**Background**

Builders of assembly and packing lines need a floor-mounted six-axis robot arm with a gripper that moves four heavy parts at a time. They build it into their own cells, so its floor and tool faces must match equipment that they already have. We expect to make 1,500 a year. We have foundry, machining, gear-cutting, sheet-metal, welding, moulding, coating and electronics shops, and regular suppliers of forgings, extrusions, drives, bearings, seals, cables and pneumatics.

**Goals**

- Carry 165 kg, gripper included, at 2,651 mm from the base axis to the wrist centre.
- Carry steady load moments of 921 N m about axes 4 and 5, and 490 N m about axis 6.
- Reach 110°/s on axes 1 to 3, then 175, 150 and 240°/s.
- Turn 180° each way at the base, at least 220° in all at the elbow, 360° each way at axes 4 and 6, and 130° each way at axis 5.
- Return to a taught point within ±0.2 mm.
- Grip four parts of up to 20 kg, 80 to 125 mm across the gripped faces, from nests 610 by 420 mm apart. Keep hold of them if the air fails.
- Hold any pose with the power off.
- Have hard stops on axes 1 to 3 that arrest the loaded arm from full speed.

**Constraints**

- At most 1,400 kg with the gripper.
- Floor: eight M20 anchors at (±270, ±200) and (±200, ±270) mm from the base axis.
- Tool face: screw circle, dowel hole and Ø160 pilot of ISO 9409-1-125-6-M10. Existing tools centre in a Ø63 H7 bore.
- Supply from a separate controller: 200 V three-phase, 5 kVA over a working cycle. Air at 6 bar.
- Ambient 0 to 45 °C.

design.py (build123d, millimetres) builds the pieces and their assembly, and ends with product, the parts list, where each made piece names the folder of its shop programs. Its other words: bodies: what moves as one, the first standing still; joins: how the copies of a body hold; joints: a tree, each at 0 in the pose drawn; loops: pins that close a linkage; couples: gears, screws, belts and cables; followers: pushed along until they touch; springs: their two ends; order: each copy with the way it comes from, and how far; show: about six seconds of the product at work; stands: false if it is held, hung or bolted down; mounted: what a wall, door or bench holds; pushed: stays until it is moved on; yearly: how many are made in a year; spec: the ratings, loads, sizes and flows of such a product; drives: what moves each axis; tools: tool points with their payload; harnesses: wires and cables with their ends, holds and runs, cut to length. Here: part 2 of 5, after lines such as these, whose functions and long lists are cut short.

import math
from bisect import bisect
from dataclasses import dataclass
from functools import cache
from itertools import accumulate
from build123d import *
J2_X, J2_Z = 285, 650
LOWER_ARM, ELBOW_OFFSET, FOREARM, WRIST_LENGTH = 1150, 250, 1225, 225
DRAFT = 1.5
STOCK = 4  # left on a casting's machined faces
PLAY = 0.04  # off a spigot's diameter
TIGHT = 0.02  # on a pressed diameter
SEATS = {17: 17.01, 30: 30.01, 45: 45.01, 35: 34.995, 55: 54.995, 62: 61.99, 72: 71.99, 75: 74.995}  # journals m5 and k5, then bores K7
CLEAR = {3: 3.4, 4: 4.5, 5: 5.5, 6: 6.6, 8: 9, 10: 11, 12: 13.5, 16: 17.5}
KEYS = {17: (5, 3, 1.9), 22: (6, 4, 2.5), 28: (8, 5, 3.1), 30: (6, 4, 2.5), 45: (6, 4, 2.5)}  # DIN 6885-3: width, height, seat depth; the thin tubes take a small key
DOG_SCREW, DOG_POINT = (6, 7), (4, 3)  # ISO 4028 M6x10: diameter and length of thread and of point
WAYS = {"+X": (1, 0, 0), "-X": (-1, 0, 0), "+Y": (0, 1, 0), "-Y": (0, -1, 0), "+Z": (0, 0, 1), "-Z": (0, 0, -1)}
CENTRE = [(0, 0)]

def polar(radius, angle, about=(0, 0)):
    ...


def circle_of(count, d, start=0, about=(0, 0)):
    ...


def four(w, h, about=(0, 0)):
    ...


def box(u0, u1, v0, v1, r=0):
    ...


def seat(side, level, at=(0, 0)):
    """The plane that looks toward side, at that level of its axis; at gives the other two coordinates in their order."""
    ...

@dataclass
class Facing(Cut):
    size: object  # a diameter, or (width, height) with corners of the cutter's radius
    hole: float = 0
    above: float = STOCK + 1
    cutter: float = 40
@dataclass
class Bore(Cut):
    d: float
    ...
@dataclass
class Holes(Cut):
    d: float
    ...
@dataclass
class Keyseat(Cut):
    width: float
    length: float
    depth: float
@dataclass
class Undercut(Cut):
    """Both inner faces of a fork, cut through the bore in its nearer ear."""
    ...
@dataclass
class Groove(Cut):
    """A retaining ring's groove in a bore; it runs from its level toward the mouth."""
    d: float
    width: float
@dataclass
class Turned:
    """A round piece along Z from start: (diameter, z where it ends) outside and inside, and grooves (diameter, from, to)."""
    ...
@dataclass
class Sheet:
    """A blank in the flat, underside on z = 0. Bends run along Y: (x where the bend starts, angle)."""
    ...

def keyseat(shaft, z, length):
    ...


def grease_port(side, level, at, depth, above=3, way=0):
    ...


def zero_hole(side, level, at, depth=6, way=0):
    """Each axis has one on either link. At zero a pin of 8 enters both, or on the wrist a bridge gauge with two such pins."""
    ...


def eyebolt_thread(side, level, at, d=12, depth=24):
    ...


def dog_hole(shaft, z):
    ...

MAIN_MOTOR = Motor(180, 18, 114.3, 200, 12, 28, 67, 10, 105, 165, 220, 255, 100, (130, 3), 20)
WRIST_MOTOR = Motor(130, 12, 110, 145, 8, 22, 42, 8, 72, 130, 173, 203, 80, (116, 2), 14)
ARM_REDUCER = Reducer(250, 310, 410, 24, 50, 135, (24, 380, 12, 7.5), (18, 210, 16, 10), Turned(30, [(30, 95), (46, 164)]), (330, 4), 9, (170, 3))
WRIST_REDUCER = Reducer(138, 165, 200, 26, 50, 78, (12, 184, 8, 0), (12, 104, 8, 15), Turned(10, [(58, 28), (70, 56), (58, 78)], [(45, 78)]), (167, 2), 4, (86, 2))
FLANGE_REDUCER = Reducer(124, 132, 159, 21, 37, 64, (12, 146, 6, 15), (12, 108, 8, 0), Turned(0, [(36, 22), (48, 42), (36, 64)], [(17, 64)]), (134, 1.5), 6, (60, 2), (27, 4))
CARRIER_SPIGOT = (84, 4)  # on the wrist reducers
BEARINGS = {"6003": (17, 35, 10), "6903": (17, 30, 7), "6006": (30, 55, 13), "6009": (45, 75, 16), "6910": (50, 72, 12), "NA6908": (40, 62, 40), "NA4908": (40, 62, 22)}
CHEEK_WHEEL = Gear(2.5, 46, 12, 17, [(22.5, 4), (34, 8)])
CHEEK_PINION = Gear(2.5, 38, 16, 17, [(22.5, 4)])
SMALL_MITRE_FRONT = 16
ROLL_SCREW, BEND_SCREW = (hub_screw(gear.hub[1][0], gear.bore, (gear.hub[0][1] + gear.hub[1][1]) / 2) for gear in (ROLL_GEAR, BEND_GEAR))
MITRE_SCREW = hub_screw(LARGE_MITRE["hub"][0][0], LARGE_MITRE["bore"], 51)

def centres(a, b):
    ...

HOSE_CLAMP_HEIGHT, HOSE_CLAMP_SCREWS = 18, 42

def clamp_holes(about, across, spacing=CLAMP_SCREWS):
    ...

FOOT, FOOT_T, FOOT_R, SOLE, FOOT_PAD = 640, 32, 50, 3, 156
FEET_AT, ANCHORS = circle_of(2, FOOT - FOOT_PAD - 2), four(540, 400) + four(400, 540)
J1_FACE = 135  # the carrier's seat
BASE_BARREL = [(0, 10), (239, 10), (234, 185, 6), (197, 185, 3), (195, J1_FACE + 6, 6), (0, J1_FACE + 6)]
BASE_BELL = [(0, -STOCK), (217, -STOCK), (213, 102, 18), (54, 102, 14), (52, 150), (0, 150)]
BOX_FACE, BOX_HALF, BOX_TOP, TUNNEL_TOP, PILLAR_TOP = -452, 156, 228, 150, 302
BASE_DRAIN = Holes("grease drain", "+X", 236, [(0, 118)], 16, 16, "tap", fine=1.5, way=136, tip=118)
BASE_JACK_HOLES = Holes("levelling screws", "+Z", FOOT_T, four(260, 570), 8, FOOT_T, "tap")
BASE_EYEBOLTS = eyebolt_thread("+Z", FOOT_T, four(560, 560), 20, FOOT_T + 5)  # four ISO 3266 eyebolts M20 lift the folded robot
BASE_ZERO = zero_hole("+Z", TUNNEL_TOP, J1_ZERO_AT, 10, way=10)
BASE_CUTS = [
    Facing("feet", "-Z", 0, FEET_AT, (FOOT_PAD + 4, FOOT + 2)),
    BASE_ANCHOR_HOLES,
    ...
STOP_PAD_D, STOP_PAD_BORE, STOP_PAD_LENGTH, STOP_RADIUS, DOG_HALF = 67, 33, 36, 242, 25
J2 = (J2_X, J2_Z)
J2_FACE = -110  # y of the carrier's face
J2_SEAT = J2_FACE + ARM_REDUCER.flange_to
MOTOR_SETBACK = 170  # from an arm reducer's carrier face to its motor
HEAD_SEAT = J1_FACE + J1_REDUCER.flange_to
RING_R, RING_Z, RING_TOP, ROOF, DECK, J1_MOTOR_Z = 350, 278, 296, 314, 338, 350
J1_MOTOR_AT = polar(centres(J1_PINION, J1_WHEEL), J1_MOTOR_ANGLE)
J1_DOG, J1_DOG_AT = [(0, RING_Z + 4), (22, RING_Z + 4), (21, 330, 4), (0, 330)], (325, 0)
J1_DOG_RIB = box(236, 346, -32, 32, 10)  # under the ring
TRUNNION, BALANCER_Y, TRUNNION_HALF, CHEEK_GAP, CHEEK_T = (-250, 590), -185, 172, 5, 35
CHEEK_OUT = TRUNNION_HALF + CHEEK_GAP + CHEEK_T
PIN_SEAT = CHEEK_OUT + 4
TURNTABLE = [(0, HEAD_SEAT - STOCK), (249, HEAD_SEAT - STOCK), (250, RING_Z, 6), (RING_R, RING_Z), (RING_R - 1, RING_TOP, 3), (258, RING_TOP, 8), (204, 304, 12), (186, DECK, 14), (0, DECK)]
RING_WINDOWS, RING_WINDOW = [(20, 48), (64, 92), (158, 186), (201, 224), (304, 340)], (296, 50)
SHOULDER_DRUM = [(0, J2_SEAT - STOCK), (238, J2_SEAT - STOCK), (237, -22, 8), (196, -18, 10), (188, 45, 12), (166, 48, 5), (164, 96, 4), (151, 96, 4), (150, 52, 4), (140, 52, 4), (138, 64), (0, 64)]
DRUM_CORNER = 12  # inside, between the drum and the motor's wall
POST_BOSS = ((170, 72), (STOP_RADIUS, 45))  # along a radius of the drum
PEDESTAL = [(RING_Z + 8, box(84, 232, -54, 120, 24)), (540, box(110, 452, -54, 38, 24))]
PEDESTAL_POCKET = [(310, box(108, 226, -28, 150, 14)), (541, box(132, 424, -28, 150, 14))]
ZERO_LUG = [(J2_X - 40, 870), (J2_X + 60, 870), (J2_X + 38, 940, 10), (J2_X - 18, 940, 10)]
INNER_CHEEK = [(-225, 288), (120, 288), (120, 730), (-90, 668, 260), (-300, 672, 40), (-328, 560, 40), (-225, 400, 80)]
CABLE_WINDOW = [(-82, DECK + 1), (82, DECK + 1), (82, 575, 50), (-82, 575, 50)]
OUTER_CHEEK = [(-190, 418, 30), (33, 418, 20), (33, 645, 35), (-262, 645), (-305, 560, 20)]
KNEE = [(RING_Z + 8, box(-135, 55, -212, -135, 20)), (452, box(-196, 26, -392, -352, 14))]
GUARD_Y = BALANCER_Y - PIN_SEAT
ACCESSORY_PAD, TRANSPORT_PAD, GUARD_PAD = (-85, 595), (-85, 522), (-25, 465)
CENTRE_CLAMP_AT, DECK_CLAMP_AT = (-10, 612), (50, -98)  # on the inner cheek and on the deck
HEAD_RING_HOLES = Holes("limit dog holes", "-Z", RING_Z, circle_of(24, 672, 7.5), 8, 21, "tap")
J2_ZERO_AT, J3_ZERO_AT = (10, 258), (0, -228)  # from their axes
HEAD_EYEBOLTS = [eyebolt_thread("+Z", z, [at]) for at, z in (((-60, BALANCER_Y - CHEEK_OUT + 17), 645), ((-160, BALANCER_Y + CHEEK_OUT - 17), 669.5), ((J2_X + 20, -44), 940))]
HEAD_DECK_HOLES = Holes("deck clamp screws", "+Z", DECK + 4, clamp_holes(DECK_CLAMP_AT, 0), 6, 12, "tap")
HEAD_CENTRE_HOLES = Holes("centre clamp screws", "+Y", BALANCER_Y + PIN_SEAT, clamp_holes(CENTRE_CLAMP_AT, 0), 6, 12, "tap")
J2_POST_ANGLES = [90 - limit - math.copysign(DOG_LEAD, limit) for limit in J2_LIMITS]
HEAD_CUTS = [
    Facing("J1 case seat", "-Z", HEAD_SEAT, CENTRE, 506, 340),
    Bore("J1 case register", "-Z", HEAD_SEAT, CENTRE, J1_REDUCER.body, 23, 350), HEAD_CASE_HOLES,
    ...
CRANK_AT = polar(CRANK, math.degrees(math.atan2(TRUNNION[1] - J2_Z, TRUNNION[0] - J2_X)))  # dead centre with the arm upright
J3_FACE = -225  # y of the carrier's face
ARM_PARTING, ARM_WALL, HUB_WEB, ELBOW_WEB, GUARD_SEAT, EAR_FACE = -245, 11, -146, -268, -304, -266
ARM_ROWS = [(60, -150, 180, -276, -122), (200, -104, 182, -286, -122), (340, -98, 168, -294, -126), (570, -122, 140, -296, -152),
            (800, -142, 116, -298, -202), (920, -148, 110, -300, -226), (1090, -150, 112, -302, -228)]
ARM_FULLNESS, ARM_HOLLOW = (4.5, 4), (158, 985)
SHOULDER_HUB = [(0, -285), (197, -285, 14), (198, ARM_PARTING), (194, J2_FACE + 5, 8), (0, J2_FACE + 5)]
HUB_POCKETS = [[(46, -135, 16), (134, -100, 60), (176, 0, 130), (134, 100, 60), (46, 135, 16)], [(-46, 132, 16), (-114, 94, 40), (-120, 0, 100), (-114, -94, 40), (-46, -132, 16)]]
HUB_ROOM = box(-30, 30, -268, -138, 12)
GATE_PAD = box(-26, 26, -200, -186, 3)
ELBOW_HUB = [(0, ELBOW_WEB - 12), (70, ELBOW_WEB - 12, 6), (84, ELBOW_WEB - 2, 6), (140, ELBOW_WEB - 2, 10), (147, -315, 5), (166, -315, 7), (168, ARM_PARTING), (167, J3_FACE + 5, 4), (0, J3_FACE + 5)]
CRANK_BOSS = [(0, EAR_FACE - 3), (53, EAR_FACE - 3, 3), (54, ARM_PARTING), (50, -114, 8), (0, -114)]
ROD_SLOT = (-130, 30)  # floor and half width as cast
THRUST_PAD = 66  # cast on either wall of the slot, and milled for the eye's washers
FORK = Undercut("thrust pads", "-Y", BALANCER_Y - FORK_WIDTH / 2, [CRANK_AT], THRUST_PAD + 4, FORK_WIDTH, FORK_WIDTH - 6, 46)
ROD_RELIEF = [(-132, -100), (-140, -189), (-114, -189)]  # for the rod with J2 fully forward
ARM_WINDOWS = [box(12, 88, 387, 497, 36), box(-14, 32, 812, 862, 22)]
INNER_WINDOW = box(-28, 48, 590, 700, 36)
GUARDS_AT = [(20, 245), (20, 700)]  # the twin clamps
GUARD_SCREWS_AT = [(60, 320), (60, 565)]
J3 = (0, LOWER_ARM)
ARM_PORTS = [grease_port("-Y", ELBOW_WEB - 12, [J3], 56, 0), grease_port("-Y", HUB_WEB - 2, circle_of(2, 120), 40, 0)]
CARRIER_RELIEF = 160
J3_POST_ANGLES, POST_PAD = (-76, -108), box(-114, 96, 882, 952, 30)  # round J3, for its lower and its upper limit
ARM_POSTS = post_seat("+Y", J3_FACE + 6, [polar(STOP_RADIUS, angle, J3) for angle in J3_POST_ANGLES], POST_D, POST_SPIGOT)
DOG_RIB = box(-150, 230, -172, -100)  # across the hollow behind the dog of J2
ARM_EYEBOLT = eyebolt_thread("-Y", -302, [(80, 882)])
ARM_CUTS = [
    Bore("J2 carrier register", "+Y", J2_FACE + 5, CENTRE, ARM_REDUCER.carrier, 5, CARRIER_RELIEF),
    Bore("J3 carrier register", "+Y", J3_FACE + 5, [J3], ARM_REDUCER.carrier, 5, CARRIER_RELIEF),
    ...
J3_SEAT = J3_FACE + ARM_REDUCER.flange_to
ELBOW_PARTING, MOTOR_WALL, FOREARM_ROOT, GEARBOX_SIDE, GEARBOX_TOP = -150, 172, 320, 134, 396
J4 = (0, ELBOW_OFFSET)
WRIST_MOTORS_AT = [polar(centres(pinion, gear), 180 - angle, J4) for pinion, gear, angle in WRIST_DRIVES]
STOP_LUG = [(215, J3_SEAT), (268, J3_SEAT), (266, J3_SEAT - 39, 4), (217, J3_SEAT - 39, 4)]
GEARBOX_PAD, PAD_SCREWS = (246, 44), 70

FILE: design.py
GEARBOX_PAD_HOLES = Holes("accessory pad", "+Z", GEARBOX_TOP + 8, four(PAD_SCREWS, PAD_SCREWS, GEARBOX_PAD), 8, 15, "tap")
ELBOW_BRACKET_AT, ELBOW_CLAMP_AT, TOP_CLAMP_AT = (268, 200), (262, 215), (208, 340)
ELBOW_CASE_HOLES = Holes("J3 case screws", "-Y", J3_SEAT, ARM_REDUCER.case_holes(), 12, 27, "tap")
ELBOW_FIXTURE_HOLES = Holes("every second one through", "-Y", J3_SEAT, ELBOW_CASE_HOLES.at[6:22:2], 8, 44)
ELBOW_BRACKET_HOLES = Holes("bracket screws", "-Y", J3_SEAT, circle_of(2, 56, 0, ELBOW_BRACKET_AT), 8, 16, "tap")
ELBOW_J3_MOTOR_HOLES = Holes("J3 motor screws", "+Y", J3_FACE + MOTOR_SETBACK, MAIN_MOTOR.holes(), 12, 20, "tap")
ELBOW_MOTOR_HOLES = Holes("wrist motor screws", "-X", MOTOR_WALL, [p for at in WRIST_MOTORS_AT for p in WRIST_MOTOR.holes(at)], 8, 15, "tap")
ELBOW_PORTS = [grease_port("+Y", J3_FACE + MOTOR_SETBACK, [(0, -115), (-115, 0)], 34, 0), grease_port("+Y", GEARBOX_SIDE - 2, [(215, 185)], 22, 0)]
# The gear room takes 3.5 litres of grease and keeps 2 of air. Its outlet is closed by a breather
GEAR_ROOM_VENT = grease_port("+Y", GEARBOX_SIDE - 2, [(270, 320)], 22, 0)
ROOT_SCREWS = (12, 202, 15)
ELBOW_J3_ZERO, ELBOW_EYEBOLT = zero_hole("-Y", J3_SEAT + 1, J3_ZERO_AT, 30), eyebolt_thread("-Y", STOP_LUG[-1][1], [polar(STOP_RADIUS, 57)])
ELBOW_CUTS = [
    Facing("J3 case seat", "-Y", J3_SEAT, CENTRE, 424, 290),
    Facing("bracket pad", "-Y", J3_SEAT, [ELBOW_BRACKET_AT], (130, 64)),
    ELBOW_J3_ZERO, ELBOW_EYEBOLT,
    Bore("J3 case register", "-Y", J3_SEAT, CENTRE, ARM_REDUCER.body, 30, 300), ELBOW_CASE_HOLES, ELBOW_FIXTURE_HOLES, ELBOW_BRACKET_HOLES,
    Facing("J3 motor seat", "+Y", J3_FACE + MOTOR_SETBACK, [(-24, -28)], (250, 240)),
    Bore("J3 motor pilot", "+Y", J3_FACE + MOTOR_SETBACK, CENTRE, MAIN_MOTOR.pilot, 7, 90), ELBOW_J3_MOTOR_HOLES,
    Facing("gearbox side", "+Y", GEARBOX_SIDE - 2, [(246, 244)], (190, 330), above=3), *ELBOW_PORTS, GEAR_ROOM_VENT,
    Holes("clamp screws", "+Y", GEARBOX_SIDE - 2, clamp_holes(ELBOW_CLAMP_AT, 90) + clamp_holes(TOP_CLAMP_AT, 0, HOSE_CLAMP_SCREWS), 6, 10, "tap"),
    Facing("wrist motor seats", "-X", MOTOR_WALL, WRIST_MOTORS_AT, (132, 132), cutter=50),
    Bore("wrist motor pilots", "-X", MOTOR_WALL, WRIST_MOTORS_AT, WRIST_MOTOR.pilot, 7, 92), ELBOW_MOTOR_HOLES,
    Facing("forearm seat", "+X", FOREARM_ROOT, [J4], 236, 110),
    Bore("forearm register", "+X", FOREARM_ROOT, [J4], 130, 10, 118),
    Holes("forearm screws", "+X", FOREARM_ROOT, circle_of(*ROOT_SCREWS, J4), 10, 19.5, "tap"),
]
# The elbow bracket's x runs downward from its screws, its y along the forearm.
BRACKET_CLAMP_AT, BRACKET_CLAMP_TURN = (200, -12), 15
ELBOW_BRACKET = Sheet(4, [(-12, -42, 6), (162, -42), (168, -82, 14), (220, -80, 26), (246, -25, 90), (246, 45, 60), (214, 88, 40), (168, 90, 14), (162, 42), (-12, 42, 6)],
                      [Holes("foot", "+Z", 4, circle_of(2, 56, 90), CLEAR[8], 4), Holes("clamp", "+Z", 4, clamp_holes(BRACKET_CLAMP_AT, BRACKET_CLAMP_TURN), CLEAR[6], 4)], bends=[(22, 90), (145, -90)])
# The hose bracket stands on the gearbox's pad and holds the hose's arch clear of the forearm. Its x runs from its screws toward the gearbox's side.
ARCH_CLAMP_AT, ARCH_CLAMP_TURN = (80, 10), 50
HOSE_BRACKET = Sheet(3, box(-12, 104, -46, 46, 8), [Holes("foot", "+Z", 3, circle_of(2, PAD_SCREWS, 90), CLEAR[8], 3),
                                                   Holes("clamp", "+Z", 3, clamp_holes(ARCH_CLAMP_AT, ARCH_CLAMP_TURN, HOSE_CLAMP_SCREWS), CLEAR[6], 3)], bends=[(45.5, 90)])

# ------------------------------------------------------------------ forearm
J4_FACE = 190  # from the wrist centre back to the J4 carrier
FOREARM_NOSE = FOREARM - J4_FACE - WRIST_REDUCER.flange_to
FOREARM_TUBE = [(0, 300), (53, 300), (54, 308, 3), (68, 308), (69, 316), (113, 316), (113, 341, 2), (89, 342, 4), (82, 505, 10), (77, 515, 10), (77, 872, 30), (91, 905, 20), (93, 952, 6), (101, 958, 3), (101, FOREARM_NOSE + STOCK), (0, FOREARM_NOSE + STOCK)]
SEAL_WALL, ROLL_SEAL = FOREARM_NOSE - 41, (52, 72, 8)  # a wall with a lip seal closes J4's grease room behind the reducer
ROOT_SEAL, BEND_SEAL, TWIST_SEAL = (52, 68, 8), (35, 42, 4), (20, 26, 4)  # they close the elbow's gear room round each of the three shafts
FOREARM_ROOM = [(0, 240), (30, 241), (30, 347, 3), (70, 350, 14), (64, 520, 60), (64, 880, 30), (74, 905, 20), (76, SEAL_WALL - 20, 8), (32, SEAL_WALL - 17, 3), (32, SEAL_WALL), (78, SEAL_WALL, 3), (78, 1090), (0, 1092)]
FOREARM_SPIGOT = (130 - 3 * PLAY, 8)  # the face round it takes liquid gasket
# The 6009 locates the roll shaft both ways: its outer ring lies between the floor of its seat and a circlip, in a boss on the spigot
ROOT_BOSS, ROOT_CIRCLIP = (100, 8), (65, 78, 2.5)  # diameter and height; DIN 472 75x2.5: inside, groove diameter, thickness
ROOT_BEARING = FOREARM_ROOT - FOREARM_SPIGOT[1]  # its rear face
ROOT_GROOVE = Groove("circlip groove", "-X", ROOT_BEARING, CENTRE, ROOT_CIRCLIP[1], 2.65)
FOREARM_PADS = [(440, 88), (850, 84), (SEAL_WALL - 2, 106)]  # along, height
FOREARM_BOSS = [(0, 60), (15, 60), (14, 84, 2), (0, 84.5)]
FOREARM_PORT = grease_port("+Z", FOREARM_PADS[2][1], [(SEAL_WALL + 5, 0)], 10, 0, 30)
FOREARM_DRAIN = Holes("drain of the dry hollow", "-Z", -77, [(850, 0)], 6, 15)
FOREARM_PAD_HOLES = [*(Holes("accessory pad", "+Z", top, circle_of(2, 36, 90, (x, 0)), 8, 12, "tap") for x, top in FOREARM_PADS[:2]),
                     *(Holes("accessory boss", side, way * FOREARM_BOSS[-1][1], [(FOREARM_PADS[1][0], 0)], 8, 10, "tap") for side, way in (("-Y", -1), ("+Y", 1))),
                     FOREARM_PORT, FOREARM_DRAIN, zero_hole("+Z", FOREARM_PADS[2][1], (SEAL_WALL - 14, 0), way=6)]
FOREARM_ROOT_HOLES = Holes("root screws", "-X", FOREARM_ROOT, circle_of(*ROOT_SCREWS), CLEAR[10], 24)
FOREARM_COLLAR, COLLAR_NECK = FOREARM_ROOT + 18, 184
FOREARM_CASE_HOLES = Holes("J4 case screws", "+X", FOREARM_NOSE, WRIST_REDUCER.case_holes(), 8, 20, "tap")
FOREARM_BORES = [Bore("roll shaft bearing seat", "-X", ROOT_BEARING - ROOT_BOSS[1], CENTRE, SEATS[75], ROOT_BOSS[1] + BEARINGS["6009"][2], 58),
                 Bore("J4 case register", "+X", FOREARM_NOSE, CENTRE, WRIST_REDUCER.body, 31, 154)]
ROLL_SEAL_SEAT = Bore("seal seat", "+X", SEAL_WALL, CENTRE, ROLL_SEAL[1], ROLL_SEAL[2] + 1, 62)
ROOT_SEAL_SEAT = Bore("root seal seat", "-X", FOREARM_BORES[0].level + FOREARM_BORES[0].depth, CENTRE, ROOT_SEAL[1], ROOT_SEAL[2] + 6, 58)
FOREARM_CUTS = [Facing("J4 case seat", "+X", FOREARM_NOSE, CENTRE, 212), *FOREARM_BORES, ROOT_GROOVE, ROOT_SEAL_SEAT, ROLL_SEAL_SEAT, FOREARM_ROOT_HOLES, FOREARM_CASE_HOLES, *FOREARM_PAD_HOLES]

# ------------------------------------------------------------------ wrist shafts and sleeves: z is the distance from their mitre gear's apex
ROLL_GEAR_Z, BEND_GEAR_Z, TWIST_GEAR_Z, CHEEK_GEAR_Z = 913, 964, 999, 82
CARTRIDGE = Turned(68, [(66, 115), (68 - PLAY, 175), (83, 181)], [(SEATS[55], 81), (48, 168), (SEATS[55], 181)])
CARTRIDGE_HOLES = Holes("flange screws", "+Z", CARTRIDGE.end, circle_of(4, 76, 45), CLEAR[4], 6)
CARTRIDGE_SHIM, SLEEVE_SHIM = (83, 68.5, 0.5), (49.5, 44, 0.5)  # picked by thickness to set the mitre gears' backlash
CARTRIDGE_SEAT = CARTRIDGE.outside[1][1] - CARTRIDGE_SHIM[2]
# The thrust of the twist shaft's mitre gear goes through the 6903 and a shim to the end of the bend shaft; the shim is picked for 0.05 of end play.
THRUST_SHIM, THRUST_SHIM_Z = (29.8, 25.5, 0.5), 45
ROLL_SHAFT = Turned(205, [(45 - TIGHT, 270), (ROLL_SEAL[0] - 0.1, 897), (SEATS[45], 948)], [(38, 944), (BEND_SEAL[1], 948)], leads=[(270, 1.8, 5), (897, 1.8, 5)])
BEND_SHAFT = Turned(THRUST_SHIM_Z + THRUST_SHIM[2], [(SEATS[30], CARTRIDGE.end), (BEND_SEAL[0], 930), (BEND_SEAL[0] - 0.1, 951), (SEATS[30], 987)], [(23, 983), (TWIST_SEAL[1], 987)], leads=[(951, 1, 2.5)])
TWIST_SHAFT = Turned(12.5, [(SEATS[17], THRUST_SHIM_Z), (TWIST_SEAL[0] - PLAY, 989), (SEATS[17], 1027.5)], grooves=[(16.2, 14.9, 16), (16.2, 1025, 1026.1)], leads=[(989, 0.7, 2)])
CROSS_SHAFT = Turned(13.5, [(20, SMALL_MITRE_FRONT), (SEATS[17], 105.5)], grooves=[(16.2, 102, 103.1)])
# A collar takes the mitre gear's thrust to the input of the J5 reducer, and a snap ring beyond that holds the shaft the other way.
CIRCLIP, SNAP_RING, SNAP_RING_Z = (CROSS_SHAFT.grooves[0][0], 21, 1), (44, 48.6, 1.5), 138  # groove diameter, outside, thickness
BEND_INPUT = Turned(28, [(30 + 2 * TIGHT, 68), (50, 70), (45 + TIGHT, 142)], grooves=[(SNAP_RING[0], SNAP_RING_Z, SNAP_RING_Z + SNAP_RING[2] + 0.1)])
SMALL_KEY, LARGE_KEY = 14, 16
ROLL_SEATS = [keyseat(45, z, LARGE_KEY) for z in (232, 930)]
BEND_SEATS = [keyseat(30, z, LARGE_KEY) for z in (57, 973)]
TWIST_SEATS = [keyseat(17, z, SMALL_KEY) for z in (27, 1012)]
CROSS_SEATS = [keyseat(17, z, SMALL_KEY) for z in (27, 92)]
BEND_INPUT_SEATS = [keyseat(30, 54, LARGE_KEY), keyseat(45, 100, LARGE_KEY)]
ROLL_DOG, BEND_DOG, MITRE_DOG = (dog_hole(shaft, z + screw.at[0][1]) for shaft, z, screw in ((45, ROLL_GEAR_Z, ROLL_SCREW), (30, BEND_GEAR_Z, BEND_SCREW), (30, 0, MITRE_SCREW)))
# The ground twist shaft runs in an oil-filled bush at mid-span, which lifts its whirling speed from 2,700 to over 10,000 rpm; it turns 2,940.
# The bush is bedded in the bend shaft in retaining compound, pressed into its groove through two holes.
STEADY_AT = 517
STEADY_BUSH = Turned(STEADY_AT - 15, [(22.75, STEADY_AT + 15)], [(20, STEADY_AT + 15)], [(22, STEADY_AT - 3, STEADY_AT + 3)], edge=0.4)
STEADY_HOLES = Holes("holes for the compound", "+X", 17.5, [(0, STEADY_AT)], 3, 35)
# A sleeve slides into its seat and onto its shim, and a locating screw clamps it in its groove. The cheek seal goes on afterwards,
# back first over the cone at the outer end, so that its lip never meets the groove.
SLEEVE_BORE, SLEEVE_GROOVE = 50, (45, 53)
SLEEVE_RING, SLEEVE_RING_Z = (47.5, 1.5), 57.3  # an O-ring closes the first sleeve's seat, which leads from the grease of J5 into the open
CROSS_SLEEVE = Turned(38, [(SLEEVE_BORE - TIGHT, 85)], [(SEATS[35], 48), (30, 72), (SEATS[35], 85)],
                      [(SLEEVE_GROOVE[0], SLEEVE_GROOVE[1] - 2.3, SLEEVE_GROOVE[1] + 2.3), (47.7, SLEEVE_RING_Z - 1, SLEEVE_RING_Z + 1)], leads=[(85, 1.8, 3.5)])
SLEEVE_SEAT = CROSS_SLEEVE.start - SLEEVE_SHIM[2]


def sleeve_screw(x, cover):
    return Holes("locating screw", "-Z", -36, [(x, -SLEEVE_GROOVE[1])], DOG_SCREW[0], 13, "tap", (8, cover))


# ------------------------------------------------------------------ wrist housing: origin at the wrist centre
J5_FACE = 60  # half its width
WRIST_COLLAR, WRIST_COLLAR_NECK = 26 - J4_FACE, 90  # the turned face under the heads of the J4 carrier screws
WRIST_NECK = [(0, -J4_FACE - 3), (66, -J4_FACE - 3), (66, WRIST_COLLAR + 3, 2), (44, WRIST_COLLAR + 4, 4), (44, 0), (0, 0)]
WRIST_BARREL = [(0, -J5_FACE - 3), (61, -J5_FACE - 3), (63, 0, 200), (63, J5_FACE + 3), (0, J5_FACE + 3)]
WRIST_NECK_ROOM = [(0, -241), (31, -240), (31, -125), (36, -118), (36, -28), (30, -20), (0, -20)]
WRIST_BARREL_ROOM = [(0, -101), (18, -100), (18, -34), (38, -34, 8), (38, 110), (0, 111)]
WRIST_PORTS = [grease_port("+Y", 64, [(7 - J4_FACE, 0)], 10, way=24), grease_port("-Z", -61, [(0, 20)], 10, way=26)]  # outlets of the rooms of J4 and J5
WRIST_J4_SEAT = Facing("J4 carrier seat", "-X", -J4_FACE, CENTRE, 134, 60)
WRIST_J4_HOLES = Holes("J4 carrier screws", "-X", -J4_FACE, WRIST_REDUCER.carrier_holes(), CLEAR[8], J4_FACE + WRIST_COLLAR + 1)
WRIST_CUTS = [
    Bore("J4 carrier register", "-X", -J4_FACE, CENTRE, CARRIER_SPIGOT[0], J4_FACE - CARTRIDGE_SEAT, 60),
    Bore("cartridge seat", "-X", -CARTRIDGE_SEAT, CENTRE, CARTRIDGE.outside[1][0] + PLAY, 57, 60, lead=0.5),
    Holes("cartridge screws", "-X", -CARTRIDGE_SEAT, CARTRIDGE_HOLES.at, 4, 11, "tap"),
    WRIST_J4_HOLES,
    Facing("J5 carrier seat", "+Y", J5_FACE, CENTRE, 136, 70),
    Bore("J5 carrier register", "+Y", J5_FACE, CENTRE, CARRIER_SPIGOT[0], 5, 74),
    Holes("J5 carrier screws", "+Y", J5_FACE, WRIST_REDUCER.carrier_holes(), 8, 14, "tap"),
    Facing("sleeve side", "-Y", -J5_FACE, CENTRE, 136, 30, above=11),
    Bore("sleeve seat", "-Y", -J5_FACE, CENTRE, SLEEVE_BORE, J5_FACE - SLEEVE_SEAT, 34),
    Bore("mitre gear passage", "-Y", -SLEEVE_SEAT, CENTRE, SLEEVE_SHIM[1], 8, 34, lead=0),
    *WRIST_PORTS, sleeve_screw(0, 26), zero_hole("-Z", -66, (12 - J4_FACE, 0)), zero_hole("-Z", -62, (0, -30)),
]

# ------------------------------------------------------------------ wrist yoke: x toward the flange
CROSS = (centres(CHEEK_WHEEL, CHEEK_PINION), 0)  # the second cross shaft
FLANGE_T = 18
J6_FACE = WRIST_LENGTH - FLANGE_T
YOKE_FACE = J6_FACE - FLANGE_REDUCER.flange_to
YOKE_GAP, COVER_SEAT, COVER_T, COVER_EDGE = 64, -107, 10, 3  # the cover's seat takes liquid gasket
J5_SEAT = J5_FACE + WRIST_REDUCER.flange_from
GEAR_CHEEK, GEAR_COVER, GEAR_POCKET, REDUCER_CHEEK = ((-18, 80), (104, 70)), ((-18, 78), (102, 67)), ((0, 64), (CROSS[0], 54)), ((0, 111), (112, 60))  # (x, radius) of both ends
YOKE_NOSE = [(0, 96), (36, 96), (80, 134, 8), (81, YOKE_FACE + 3), (0, YOKE_FACE + 3)]
YOKE_BRIDGE = [(72.5, -19, 24), (130, -58, 20), (YOKE_FACE + 2, -58), (YOKE_FACE + 2, 58), (130, 58, 20), (72.5, 19, 24)]
COVER_SCREWS = [(-86, 0), (-52, -59), (-52, 59), (45, -64), (45, 64), (128, -54.5), (128, 54.5)]
YOKE_J5_HOLES = Holes("J5 case screws", "+Y", J5_SEAT, WRIST_REDUCER.case_holes(), 8, 25, "tap")
YOKE_J6_HOLES = Holes("J6 case screws", "+X", YOKE_FACE, FLANGE_REDUCER.case_holes(), 6, 16, "tap")
YOKE_PORT = grease_port("+Y", 99, [(116, 0)], 10, 2, 76)  # inlet of the room of J6
# The inner ring of the 6910 slides on its sleeve. The outer ring lies between the floor of its seat and a snap ring, in a boss under the cheek wheel
CHEEK_FLOOR, CHEEK_BOSS_FACE, CHEEK_RING = -83, -88, (68.6, 73.2, 1.5)  # SB 72: inside, groove diameter, thickness
CHEEK_BOSS = [(0, CHEEK_FLOOR + 2), (45, CHEEK_FLOOR + 2), (44, CHEEK_BOSS_FACE - 3), (0, CHEEK_BOSS_FACE - 3)]
CHEEK_GROOVE = Groove("snap ring groove", "-Y", CHEEK_FLOOR, CENTRE, CHEEK_RING[1], 1.6)
YOKE_CUTS = [
    Bore("J5 flange seat", "+Y", 100, CENTRE, WRIST_REDUCER.flange + 3, 100 - J5_SEAT, 152, lead=0),
    Bore("J5 case register", "+Y", J5_SEAT, CENTRE, WRIST_REDUCER.body, 23, 152), YOKE_J5_HOLES,
    Facing("cover seat", "-Y", COVER_SEAT, [(38, 0)], (300, 190)),
    Facing("bearing boss", "-Y", CHEEK_BOSS_FACE, CENTRE, 96, above=4),
    Bore("support bearing seat", "-Y", CHEEK_BOSS_FACE, CENTRE, SEATS[72], CHEEK_FLOOR - CHEEK_BOSS_FACE + BEARINGS["6910"][2], 56), CHEEK_GROOVE,
    Bore("seal seat", "-Y", -71, CENTRE, 65, 8, 56, lead=0.5),
    Bore("sleeve seat", "-Y", CHEEK_FLOOR, [CROSS], SLEEVE_BORE, -CHEEK_FLOOR - SLEEVE_SEAT, 34),
    Bore("mitre gear passage", "-Y", -SLEEVE_SEAT, [CROSS], SLEEVE_SHIM[1], 28, 34, lead=0),
    YOKE_PORT, sleeve_screw(CROSS[0], 9), zero_hole("-Z", -79, (0, -74)), zero_hole("-Z", -81, (YOKE_FACE - 12, 0)),
    Holes("cover screws", "-Y", COVER_SEAT, COVER_SCREWS, 5, 10, "tap"),
    Facing("J6 case seat", "+X", YOKE_FACE, [(-5, 0)], (250, 190)),
    Bore("J6 case register", "+X", YOKE_FACE, CENTRE, FLANGE_REDUCER.body, 29, 50), YOKE_J6_HOLES,
]
GEAR_COVER_HOLES = Holes("cover screws", "+Z", 4.5, COVER_SCREWS, CLEAR[5], 5, spot=(10, COVER_T - 4.5))
GEAR_COVER_PORT = grease_port("+Z", COVER_T, [(40, 0), (130, 0)], COVER_T + 2, 0)
COVER_CLAMP_AT, COVER_CLAMP_TURN = (-5, -38), -104
GEAR_COVER_CLAMP = Holes("hose clamp screws", "+Z", COVER_T, clamp_holes(COVER_CLAMP_AT, COVER_CLAMP_TURN, HOSE_CLAMP_SCREWS), 6, COVER_T + 2, "tap")
BEND_CAP = Turned(0, [(WRIST_REDUCER.flange + 3, 42)], [(WRIST_REDUCER.body + 0.2, 30), (70, 34), (0, 42)], edge=1)
BEND_CAP_HOLES = Holes("case screws", "+Z", 35, WRIST_REDUCER.case_holes(), CLEAR[8], 35, spot=(14, 7))
BEND_CAP_PORT = grease_port("+Z", BEND_CAP.end, CENTRE, 11, 0)
TOOL_FLANGE = Turned(-4, [(160, FLANGE_T)], [(FLANGE_REDUCER.carrier, 0), (58, 5), (0, FLANGE_T - 8), (63, FLANGE_T)])
FLANGE_SCREWS = circle_of(6, FLANGE_REDUCER.carrier_screws[1], 12) + circle_of(6, FLANGE_REDUCER.carrier_screws[1], -12)
TOOL_SCREWS, TOOL_DOWELS = circle_of(6, 125, 30), circle_of(2, 125)
FLANGE_HOLES = Holes("carrier screws", "+Z", 9, FLANGE_SCREWS, CLEAR[8], 9.5, spot=(14, 9))
FLANGE_TAPS = Holes("tool screws", "+Z", FLANGE_T, TOOL_SCREWS + circle_of(6, 92, 30), 10, FLANGE_T + 7, "tap")
FLANGE_DOWELS = [Holes("dowel holes 10 H7", "+Z", FLANGE_T, TOOL_DOWELS, 10, 8, "ream"), Holes("dowel holes 9 H7", "+Z", FLANGE_T, circle_of(2, 92), 9, 8, "ream")]
FLANGE_ZERO = zero_hole("+X", TOOL_FLANGE.outside[0][0] / 2, (0, 7), way=6)
FLANGE_PORT = grease_port("+Z", TOOL_FLANGE.inside[2][1], [(13.5, 0)], 7, 0)  # the grease of J6 leaves here, beyond the reducer; the plug lies flush

# ------------------------------------------------------------------ gripper: z from the flange's face
FRAME_W, FRAME_L, ADAPTER_T = 430, 780, 15
RAIL = dict(w=60, h=50, wall=6, r=9)
RAIL_X, RAIL_Y, RAIL_TOP = (FRAME_W - RAIL["w"]) / 2, (FRAME_L - RAIL["w"]) / 2, ADAPTER_T + RAIL["h"]
POST, POST_H = 45, 30
OUTRIGGER, OUTRIGGER_FROM = (230, 70, 25), 150
UNIT_X, UNIT_ROWS, UNIT_Z = 305, (-RAIL_Y, 60), RAIL_TOP + POST_H + OUTRIGGER[2]
UNIT_BODY, UNIT_SCREWS, FINGER_FACE, FINGER_PLATE, STROKE = (100, 150, 88), (70, 44), 150, (96, 22, 122), 35
FINGER_RODS, JAW_SCREW_Z, JAW_SCREWS = [(-26, 24), (26, 64)], 108, 70
FINGER_RACK, UNIT_BORE = (5.5, 44), 40
PAD_D, BUFFER_D, PAD_T = 96, 50, 25
VALVE_X, VALVE_SIZE, VALVE_SCREWS = -60, (110, 56, 105), 128
VALVES_X, VALVE_PORT, VALVE_INLET, UNIT_PORTS, FITTING = (-39, -13, 13, 39), 12, (30, -44), [(-22, 50), (22, 50)], 14
# A pilot-operated check valve sits on the ports of each clamp and shuts the air in until the other line is pressed, so a burst hose or an air dump
# leaves the jaws closed. A non-return valve guards the inlet, and a pressure switch stops the robot under 4 bar
HOLDING_VALVE, HOLDING_VALVE_T, HOLDING_SCREWS = box(-32, 32, 28, 60, 3), 16, [(-22, 35), (22, 35)]
INLET_Z, INLET_VALVE, PRESSURE_SWITCH = 36, (17, 30), (16, 34)  # diameter, length
CENTRING_RING = Turned(-7.5, [(63 - PLAY, 0), (50 + 3 * TIGHT, 12)], [(36, 12)])
DUCT, DUCT_Y, DUCT_SCREWS = (40, 340, 30), -150, 260
FRAME_CLAMP_AT = (122, -260)
ADAPTER_HOLES = Holes("flange screws", "+Z", ADAPTER_T, TOOL_SCREWS, CLEAR[10], ADAPTER_T)
ADAPTER_BORE = Bore("centring bore", "+Z", ADAPTER_T, CENTRE, 50, ADAPTER_T + 0.5, 44)
ADAPTER_DRAINS = Holes("drain holes", "+Z", ADAPTER_T, four(240, 400), 8, ADAPTER_T)
ADAPTER = Sheet(ADAPTER_T, [(*p, 12) for p in four(FRAME_W - 2 * RAIL["r"], FRAME_L - 2 * RAIL["r"])],
                [ADAPTER_HOLES, ADAPTER_DRAINS, Holes("dowel hole", "+Z", ADAPTER_T, TOOL_DOWELS[:1], 10.1, ADAPTER_T),
                 Holes("clamp screws", "+Z", ADAPTER_T, clamp_holes(FRAME_CLAMP_AT, 0, HOSE_CLAMP_SCREWS), 6, ADAPTER_T + 3, "tap")])
SIDE_RAIL_HOLES = Holes("duct screws and vents", "+Z", RAIL["h"], [p for y in (DUCT_Y, -DUCT_Y) for p in circle_of(2, DUCT_SCREWS, 90, (0, y))], 6, 9, "tap")
END_RAIL_HOLES = Holes("valve screws and vents", "+Z", RAIL["h"], circle_of(2, VALVE_SCREWS, 90, (0, -VALVE_X)), 6, 9, "tap")
OUTRIGGER_HOLES = Holes("clamp unit screws", "-Z", 0, four(*UNIT_SCREWS, (UNIT_X - OUTRIGGER_FROM, 0)), CLEAR[8], OUTRIGGER[2])

# A jaw's x runs upward from its screws.
JAW_PAD_AT = (195, 0)
JAW_HOLES = Holes("finger screws", "+Z", 8, circle_of(2, JAW_SCREWS, 90), CLEAR[8], 8)
JAW = Sheet(8, [(-14, -48, 4), (222, -48, 16), (222, 48, 16), (-14, 48, 4)], [JAW_HOLES, Holes("pad screw", "+Z", 8, [JAW_PAD_AT], CLEAR[10], 8)], bends=[(78, -90), (125, 90)])


# ================================================================== sketches and features
def outline(corners, plane=Plane.XY):
    """A face through corners (u, v) or (u, v, radius)."""
    points, runs = [Vector(*c[:2]) for c in corners], []
    for k, (corner, p) in enumerate(zip(corners, points)):
        a, b = (points[k - 1] - p).normalized(), (points[(k + 1) % len(points)] - p).normalized()
        r, half = corner[2] if len(corner) > 2 else 0, math.radians(a.get_angle(b)) / 2
        runs.append([p + a * (r / math.tan(half)), p + (a + b).normalized() * (r / math.sin(half) - r), p + b * (r / math.tan(half))] if r else [p])
    edges = []
    for run, following in zip(runs, runs[1:] + runs[:1]):
        edges += [Edge.make_three_point_arc(*run)] if len(run) > 1 else []
        edges.append(Edge.make_line(run[-1], following[0]))
    return plane.location * Face(Wire(edges))


def across(axis, level):
    """The sketch plane square to an axis, with the other two coordinates in their order."""
    return {"X": Plane.YZ.offset(level), "Y": Plane.XZ.offset(-level), "Z": Plane.XY.offset(level)}[axis]


def oblong(ends, plane=Plane.XY):
    """Two circles (x, radius) and their tangents."""
    (x0, r0), (x1, r1) = ends
    turn = math.degrees(math.acos((r0 - r1) / (x1 - x0)))
    a, b, c, d = polar(r0, turn, (x0, 0)), polar(r0, -turn, (x0, 0)), polar(r1, -turn, (x1, 0)), polar(r1, turn, (x1, 0))
    return plane.location * Face(Wire([Edge.make_three_point_arc(a, (x0 - r0, 0), b), Edge.make_line(b, c), Edge.make_three_point_arc(c, (x1 + r1, 0), d), Edge.make_line(d, a)]))


def disc(d, plane=Plane.XY, hole=0):
    return Face(Wire.make_circle(d / 2, plane), [Wire.make_circle(hole / 2, plane)] if hole else [])


def spin(profile, axis="Z", at=(0, 0), mode=Mode.ADD, start=0, arc=360):
    """Revolves (radius, level, fillet) about an axis through at; the sketch stands at the angle start."""
    on = Plane(seat("+" + axis, 0, at).location * Rot(0, 0, start))
    return revolve(outline(profile, Plane(on.origin, x_dir=on.x_dir, z_dir=-on.y_dir)), Axis(on.origin, on.z_dir), arc, mode=mode)


def pad(corners, axis, start, end, taper=0, mode=Mode.ADD):
    """Extrudes an outline along an axis from one level to another."""
    face, way = outline(corners, across(axis, start)) if isinstance(corners, list) else oblong(corners, across(axis, start)), Vector(WAYS["+-"[end < start] + axis])
    return extrude(face if face.normal_at().dot(way) > 0 else -face, abs(end - start), taper=taper, mode=mode)


def rounds(d, z0, z1, at=CENTRE, hole=0, mode=Mode.ADD):
    """Cylinders or tubes along Z."""
    return extrude([disc(d, seat("+Z", z0, p), hole) for p in at], z1 - z0, dir=(0, 0, 1), mode=mode)


def rim(shape, side):
    """The edges round a shape's outermost face on that side."""
    return shape.faces().sort_by(Axis((0, 0, 0), WAYS[side]))[-1].edges()


def block(corners, axis, start, end, edge, taper=DRAFT):
    """A drafted block with its far edges rounded."""
    with BuildPart() as part:
        pad(corners, axis, start, end, taper)
        fillet(rim(part, "+-"[end < start] + axis), edge)
    return part.part


def blend(part, radius):
    """Fillets the seam that the last feature made."""
    fillet(part.edges(Select.NEW), radius)


def removed_by(cut):
    """What one cut takes away, below and above its own XY plane."""
    with BuildPart() as tool:
        if isinstance(cut, Facing) and isinstance(cut.size, tuple):
            pad([(*p, cut.cutter / 2 - 0.01) for p in four(*cut.size)], "Z", 0, cut.above)
        elif isinstance(cut, Facing):
            rounds(cut.size, 0, cut.above)
        elif isinstance(cut, Keyseat):
            with BuildSketch(Plane.XY.offset(1)):
                SlotOverall(cut.length, cut.width, rotation=90)
            extrude(amount=-cut.depth - 1)
        elif isinstance(cut, Undercut):
            rounds(cut.d, -cut.width, 0)
        elif isinstance(cut, Groove):
            rounds(cut.d, 0, cut.width)
        elif isinstance(cut, Bore):
            r, top = cut.d / 2, cut.above + 0.5
            mouth = [(r, -cut.lead), (r + cut.lead, 0), (r + cut.lead, top)] if cut.lead > 0.1 else [(r, top)]
            spin([(0, -cut.depth), (r, -cut.depth), *mouth, (0, top)])
        else:
            r, core, (spot, high) = cut.d / 2, cut.drill / 2, cut.spot
            point = core * math.tan(math.radians(90 - cut.tip / 2)) * (cut.drill <= 25)
            mouth = [(r, 0), (spot / 2, 0), (spot / 2, high + 0.5), (0, high + 0.5)] if spot else [(r, 0.5), (0, 0.5)]
            spin(list(dict.fromkeys([(0, -cut.drilled - point), (core, -cut.drilled), (core, -cut.depth), (r, -cut.depth), *mouth])))
    return tool.part


def machine(*cuts):
    for cut in cuts:
        tool = removed_by(cut)
        add([plane.location * tool for plane in cut.planes()], mode=Mode.SUBTRACT)


def turn(shape):
    """Revolves a turned shape, its bores and its grooves."""
    spin([(0, shape.start), *shape.contour(), (0, shape.end)])
    bores, start = [[]], shape.start
    for d, z in shape.inside:
        bores.append([]) if not d else bores[-1].append((d, start, z))
        start = z
    for steps in filter(None, bores):
        z0, z1 = steps[0][1], steps[-1][2]
        wall = Turned(z0, [(0, z1)], [(d, z) for d, _, z in steps], edge=shape.edge).contour(inner=True)
        wall = ([(steps[0][0] / 2, z0)] if z0 > shape.start else wall[:2]) + wall[2:-2] + ([(steps[-1][0] / 2, z1)] if z1 < shape.end else wall[-2:])
        spin([(0, z0), *wall, (0, z1)], mode=Mode.SUBTRACT)
    for d, z0, z1 in shape.grooves:
        rounds(d + 6, z0, z1, hole=d, mode=Mode.SUBTRACT)


def turned_piece(shape, *cuts):
    with BuildPart() as part:
        turn(shape)
        machine(*cuts)
    return part.part


def pierced_ring(outer, bore, thickness, hole, at):
    with BuildPart() as part:
        rounds(outer, 0, thickness, hole=bore)
        rounds(hole, 0, thickness, at, mode=Mode.SUBTRACT)
    return part.part


def keyway_top(bore):
    return bore / 2 + KEYS[bore][1] - KEYS[bore][2] + 0.15


def keyway(bore, z0, z1):
    pad(box(0, keyway_top(bore), -KEYS[bore][0] / 2, KEYS[bore][0] / 2), "Z", z0, z1, mode=Mode.SUBTRACT)


def half_tooth(module, teeth, radius, backlash):
    """Half the angle that a 20 degree involute tooth spans at that radius."""
    involute, pressure = lambda a: math.tan(a) - a, math.radians(20)
    base = module * teeth / 2 * math.cos(pressure)
    return math.degrees((math.pi * module / 2 - backlash) / (module * teeth) + involute(pressure) - involute(math.acos(min(base / radius, 1))))


def tooth_gaps(gear, z):
    """The gaps of a spur gear that has a tooth on +X."""
    pitch, step = gear.module * gear.teeth / 2, 360 / gear.teeth
    root, tip = pitch - 1.25 * gear.module, pitch + 1.2 * gear.module
    base, corner = pitch * math.cos(math.radians(20)), (0.5 if gear.teeth < 25 else 0.38) * gear.module
    lean = math.acos(min(base / (root + corner), 1))
    low = root + corner * (1 - math.sin(lean))
    foot = max(low, base)
    flank = [(r, half_tooth(gear.module, gear.teeth, r, gear.backlash)) for r in (low, foot, (foot + tip) / 2, tip)]
    floor = flank[0][1] + math.degrees(corner * math.cos(lean) / root)
    a, b = ([(*polar(r, start + way * t), z) for r, t in [(root, floor), *flank]] for start, way in ((0, 1), (step, -1)))
    edges = [Edge.make_line(a[4], b[4]), Edge.make_line(b[0], a[0])]
    for side, along in ((a, floor - 90), (b, step - floor + 90)):
        edges += [Edge.make_tangent_arc(side[0], polar(1, along), side[1]), *([Edge.make_line(*side[1:3])] if foot > low else []), Edge.make_three_point_arc(*side[2:])]
    gap = Face(Wire(edges))
    return [gap.rotate(Axis.Z, k * step) for k in range(gear.teeth)]


def spur_gear(gear, *cuts):
    with BuildPart() as part:
        turn(gear.blank)
        machine(*cuts)
        if gear.bore in KEYS:
            keyway(gear.bore, 0, gear.blank.end)
        extrude(tooth_gaps(gear, gear.blank.end - gear.width), gear.width, dir=(0, 0, 1), mode=Mode.SUBTRACT)
    return part.part


def leg(sheet, count):
    """Carries the flat to where it lies after so many bends."""
    place = Location()
    for x, angle in sheet.bends[:count]:
        z = sheet.t + sheet.radius if angle > 0 else -sheet.radius
        place = place * Pos(x, 0, z) * Rot(0, -angle, 0) * Pos(-x - sheet.allowance(angle), 0, -z)
    return place


def sheet_piece(sheet, *cuts):
    with BuildPart() as flat:
        pad(sheet.corners, "Z", 0, sheet.t)
        for window in sheet.windows:
            pad(window, "Z", 0, sheet.t, mode=Mode.SUBTRACT)
        machine(*sheet.holes, *cuts)
    with BuildPart() as part:
        rest = flat.part.solid()
        for k, (x, angle) in enumerate(sheet.bends):
            straight = rest.split(Plane.YZ.offset(x), Keep.BOTTOM)
            hinge = Axis((x, 0, sheet.t + sheet.radius if angle > 0 else -sheet.radius), (0, -angle, 0))
            add(leg(sheet, k) * straight)
            add(leg(sheet, k) * Solid.revolve(straight.faces().sort_by(Axis.X)[-1], abs(angle), hinge))
            rest = rest.split(Plane.YZ.offset(x + sheet.allowance(angle)), Keep.TOP)
        add(rest.transform_shape(Matrix(leg(sheet, len(sheet.bends)).wrapped.Transformation())))
    return part.part


def arm_row(z):
    """The lower arm's row at z, on a smooth curve through ARM_ROWS."""
    k = min(bisect([row[0] for row in ARM_ROWS], z), len(ARM_ROWS) - 1)
    before, a, b, after = (ARM_ROWS[min(max(n, 0), len(ARM_ROWS) - 1)] for n in range(k - 2, k + 2))
    h = b[0] - a[0]
    t = (z - a[0]) / h
    return [(1 + 2 * t) * (1 - t) ** 2 * a[i] + t * t * (3 - 2 * t) * b[i]
            + h * t * (1 - t) * ((1 - t) * (b[i] - before[i]) / (b[0] - before[0]) - t * (after[i] - a[i]) / (after[0] - a[0])) for i in range(1, 5)]


def arm_section(z, wall=0):
    """The lower arm's rounded box section; both halves lean in from the parting."""
    rear, front, outer, inner = (v + way * wall for v, way in zip(arm_row(z), (1, -1, 1, -1)))
    x, half, edges = (rear + front) / 2, (front - rear) / 2, []
    for high, power in zip((inner - ARM_PARTING, outer - ARM_PARTING), ARM_FULLNESS):
        lean, turns = math.tan(math.radians(2 * DRAFT)) * abs(high), [k * math.pi / 400 for k in range(401)]
        rise = [abs(math.sin(t)) ** (2 / power) if 0 < k < 400 else 0 for k, t in enumerate(turns)]
        fine = [(x + (half - lean * r) * math.copysign(abs(math.cos(t)) ** (2 / power), math.cos(t)), ARM_PARTING + high * r, z) for t, r in zip(turns, rise)]
        run = [0, *accumulate(math.hypot((q[0] - p[0]) / half, (q[1] - p[1]) / high) for p, q in zip(fine, fine[1:]))]
        spots = [(bisect(run, s := run[-1] * k / 16) - 1, s) for k in range(1, 16)]
        points = [Vector(fine[0]), *(Vector(fine[i]) + (Vector(fine[i + 1]) - Vector(fine[i])) * ((s - run[i]) / (run[i + 1] - run[i])) for i, s in spots), Vector(fine[-1])]
        ways = [Vector(-lean, way * high, 0) * (run[-1] / 16) for way in (1, -1)]
        edges.append(Edge.make_spline(points, ways, parameters=list(range(17)), scale=False))
    return Face(Wire(edges))


def arm_sections(z0, z1, wall=0, count=12):
    return [arm_section(z0 + (z1 - z0) * k / count, wall) for k in range(count + 1)]


def casting(skin, room, *cuts):
    with BuildPart() as part:
        add(skin)
        add(room, mode=Mode.SUBTRACT)
        machine(*cuts)
    return part.part


def spigot(side, level, size, reach):
    """Faces a flange at that level and leaves a spigot (diameter, height) standing on it."""
    extrude(disc(reach, seat(side, level), size[0]), 20, dir=WAYS[side], mode=Mode.SUBTRACT)
    extrude(disc(reach, seat(side, level).offset(size[1])), 20, dir=WAYS[side], mode=Mode.SUBTRACT)


# ================================================================== castings: skin as cast, cored room, machined piece
@cache
def base_skin():
    with BuildPart() as part:
        add(block(box(-FOOT / 2, FOOT / 2, -FOOT / 2, FOOT / 2, FOOT_R), "Z", SOLE, FOOT_T, 4))
        spin(BASE_BARREL)
        blend(part, 18)
        add(block(box(-440, -205, -146, 146, 12), "Z", SOLE, TUNNEL_TOP, 7))
        blend(part, 5)
        add(block(box(-300, -160, -145, 145, 12), "Z", SOLE, J1_FACE + 4, 7))
        add(block(box(BOX_FACE - 10, -358, -BOX_HALF, BOX_HALF, 14), "Z", SOLE, BOX_TOP, 6))
        pad(box(BOX_FACE + 3, -370, -96, 96, 12), "Z", BOX_TOP - 10, PILLAR_TOP + STOCK, DRAFT)
        blend(part, 5)
        split(bisect_by=Plane.YZ.offset(BOX_FACE - STOCK))
        for at in FEET_AT:
            pad([(*p, FOOT_R) for p in four(FOOT_PAD, FOOT - 2, at)], "Z", SOLE, -STOCK)
    return part.part


@cache
def base_room():
    with BuildPart() as part:
        spin(BASE_BELL)
        pad(box(-120, 120, 30, 130, 14), "X", -400, -222)
        pad(box(-120, 120, 30, 194, 14), "X", BOX_FACE - 20, -390)
        pad(box(-410, -150, -105, 105, 20), "Z", -STOCK, 100)
    return part.part


def make_base():
    return casting(base_skin(), base_room(), BASE_JACK_HOLES, *BASE_CUTS, BASE_EYEBOLTS, BASE_ZERO, BASE_DRAIN)


def ring_window(first, last, z):
    """A round-ended slot in the stop ring, wider toward its top."""
    r, half = RING_WINDOW[0], RING_WINDOW[1] / 2 + (z - RING_Z) * math.tan(math.radians(2 * DRAFT))
    outer, inner = ([polar(r + way * half, a) for a in (first, (first + last) / 2, last)] for way in (1, -1))
    arcs = [outer, [outer[2], polar(half, last + 90, polar(r, last)), inner[2]], inner[::-1], [inner[0], polar(half, first - 90, polar(r, first)), outer[0]]]
    return Pos(0, 0, z) * Face(Wire([Edge.make_three_point_arc(*arc) for arc in arcs]))


def cheek(corners, way):
    """One trunnion cheek with its boss."""
    inside, outside = BALANCER_Y + way * (CHEEK_OUT - CHEEK_T), BALANCER_Y + way * CHEEK_OUT
    with BuildPart() as part:
        pad(corners, "Y", inside + way, outside)
        fillet(rim(part, "-Y") + rim(part, "+Y"), 6)
        spin([(0, inside), (86, inside, 5), (85, outside + way * 2, 4), (68, outside + way * 3), (66, outside + way * 8), (0, outside + way * 8)], "Y", TRUNNION)
    return part.part


def pedestal():
    """The web and the two ribs under the shoulder."""
    with BuildPart() as part:
        loft([outline(corners, across("Z", z)) for z, corners in PEDESTAL], ruled=True)
        loft([outline(corners, across("Z", z)) for z, corners in PEDESTAL_POCKET], ruled=True, mode=Mode.SUBTRACT)
    return part.part


@cache
def head_skin():
    with BuildPart() as part:
        spin(TURNTABLE)
        for first, last in RING_WINDOWS:
            loft([ring_window(first, last, z) for z in (RING_Z - 1, RING_TOP + 1)], ruled=True, mode=Mode.SUBTRACT)
        pad([(*p, 28) for p in four(194, 194, J1_MOTOR_AT)], "Z", RING_Z + 4, J1_MOTOR_Z + STOCK, DRAFT)
        blend(part, 6)
        add(pedestal())
        spin(J1_DOG, "Z", J1_DOG_AT)
        add(block(J1_DOG_RIB, "Z", RING_Z + 2, RING_Z - 24, 4))
        spin(SHOULDER_DRUM, "Y", J2, start=-45)
        for angle in J2_POST_ANGLES:
            add(Pos(J2_X, 0, J2_Z) * Rot(0, -angle, 0) * block(POST_BOSS, "Y", J2_SEAT - 3, J2_SEAT + 82, 8))
        pad(ZERO_LUG, "Y", J2_SEAT + 2, -30)
        add(cheek(INNER_CHEEK, 1) - Solid.extrude(outline(CABLE_WINDOW, across("Y", -20)), (0, 60, 0)))
        loft([outline(corners, across("Z", z)) for z, corners in KNEE], ruled=True)
        blend(part, 6)
        add(cheek(OUTER_CHEEK, -1))
        for at, high in ((ACCESSORY_PAD, 62), (TRANSPORT_PAD, 32), (GUARD_PAD, 62)):
            pad([(*p, 14) for p in four(112, high, at)], "Y", GUARD_Y + 6, GUARD_Y - 3, 10)
        pad([(*p, 8) for p in four(84, 28, DECK_CLAMP_AT)], "Z", DECK - 5, HEAD_DECK_HOLES.level + 3, DRAFT)
        pad([(*p, 8) for p in four(84, 28, CENTRE_CLAMP_AT)], "Y", HEAD_CENTRE_HOLES.level - 9, HEAD_CENTRE_HOLES.level + 3, DRAFT)
    return part.part


def reducer_room(face, corner=3):
    """The cored room round an arm reducer whose carrier's face is at that y. The motor's wall is fed through the corner."""
    return [(0, face + 40), (151, face + 40), (151, face + 74), (159, face + 82), (159, face + 140, corner), (48, face + 140), (48, face + 180), (0, face + 180)]


@cache
def head_room():
    with BuildPart() as part:
        spin([(0, HEAD_SEAT - 10), (176, HEAD_SEAT - 10), (176, 270, 3), (154, 274, 3), (153, 314, 5), (58, 314), (58, J1_MOTOR_Z + 8), (0, J1_MOTOR_Z + 8)])
        rounds(74, 262, J1_MOTOR_Z + 8, [J1_MOTOR_AT])
        spin(reducer_room(J2_FACE, DRUM_CORNER), "Y", J2)
        extrude(disc(56, seat("+Y", GUARD_Y - 10, TRUNNION)), 2 * PIN_SEAT + 20, dir=(0, 1, 0))
    return part.part


def make_turning_head():
    return casting(head_skin(), head_room(), HEAD_RING_HOLES, *HEAD_EYEBOLTS, *HEAD_CUTS)


@cache
def arm_skin():
    with BuildPart() as part:
        loft(arm_sections(ARM_ROWS[0][0], ARM_ROWS[-1][0]))
        extrude(disc(310, seat("+Y", -330, J3)), 120, dir=(0, 1, 0), mode=Mode.SUBTRACT)
        spin(ELBOW_HUB, "Y", J3)
        spin(SHOULDER_HUB, "Y")
        pad(GATE_PAD, "Y", ARM_PARTING, ARM_PARTING + 32, 1)
        spin(CRANK_BOSS, "Y", CRANK_AT)
        for pocket in HUB_POCKETS:
            loft([outline([(x * 1.06 - math.copysign(7, x), z * 1.06, r) for x, z, r in pocket], across("Y", -290)), outline(pocket, across("Y", HUB_WEB - 2))], ruled=True, mode=Mode.SUBTRACT)
            blend(part, 4)
        add(block(box(-DOG_HALF - 2, DOG_HALF + 2, 212, 272, 8), "Y", -132, J2_SEAT - 8, 4))
        add(block(POST_PAD, "Y", ARM_PARTING + 8, ARM_POSTS[0].level + 3, 2))
        spin([(0, -262), (25, -262), (23, ARM_EYEBOLT.level, 2), (0, ARM_EYEBOLT.level)], "Y", ARM_EYEBOLT.at[0])
        blend(part, 3)
        for face, at in ((J2_FACE, (0, 0)), (J3_FACE, J3)):
            spin([(0, face - 2), (CARRIER_RELIEF / 2, face - 2, 3), (CARRIER_RELIEF / 2 + 2, face + 6), (0, face + 6)], "Y", at, Mode.SUBTRACT)
        for x, z in GUARDS_AT:
            pad(box(x - 46, x + 46, z - 18, z + 18, 12), "Y", -278, GUARD_SEAT - 3, 5)
            blend(part, 4)
        for x, z in GUARD_SCREWS_AT:
            spin([(0, -278), (16, -278), (13, GUARD_SEAT - 3), (0, GUARD_SEAT - 3)], "Y", (x, z))
            blend(part, 4)
    return part.part


@cache
def arm_room():
    with BuildPart() as part:
        loft(arm_sections(*ARM_HOLLOW, ARM_WALL, 8))
        pad(DOG_RIB, "Z", STOP_RADIUS - 12, STOP_RADIUS + 12, mode=Mode.SUBTRACT)
        along_y(100, -310, -210, ARM_POSTS[0].at, Mode.SUBTRACT)
        for window in ARM_WINDOWS:
            pad(window, "Y", -255, -335, DRAFT)
        pad(INNER_WINDOW, "Y", -255, -120, DRAFT)
        pad(HUB_ROOM, "Z", -178, ARM_HOLLOW[0] + 5)
        pad(box(-300, ROD_SLOT[0], BALANCER_Y - ROD_SLOT[1], BALANCER_Y + ROD_SLOT[1], 5), "Z", -190, 190)
        pad(ROD_RELIEF, "Y", BALANCER_Y - ROD_SLOT[1] + 9, BALANCER_Y + ROD_SLOT[1] - 9)
        for way in (-1, 1):
            top, root = (BALANCER_Y + way * y for y in (FORK.cored / 2, ROD_SLOT[1] + 1))
            spin([(0, top), (THRUST_PAD / 2 - 1, top), (THRUST_PAD / 2 + 2, root), (0, root)], "Y", CRANK_AT, Mode.SUBTRACT)
    return part.part


def make_lower_arm():
    return casting(arm_skin(), arm_room(), *ARM_PORTS, *ARM_CUTS)
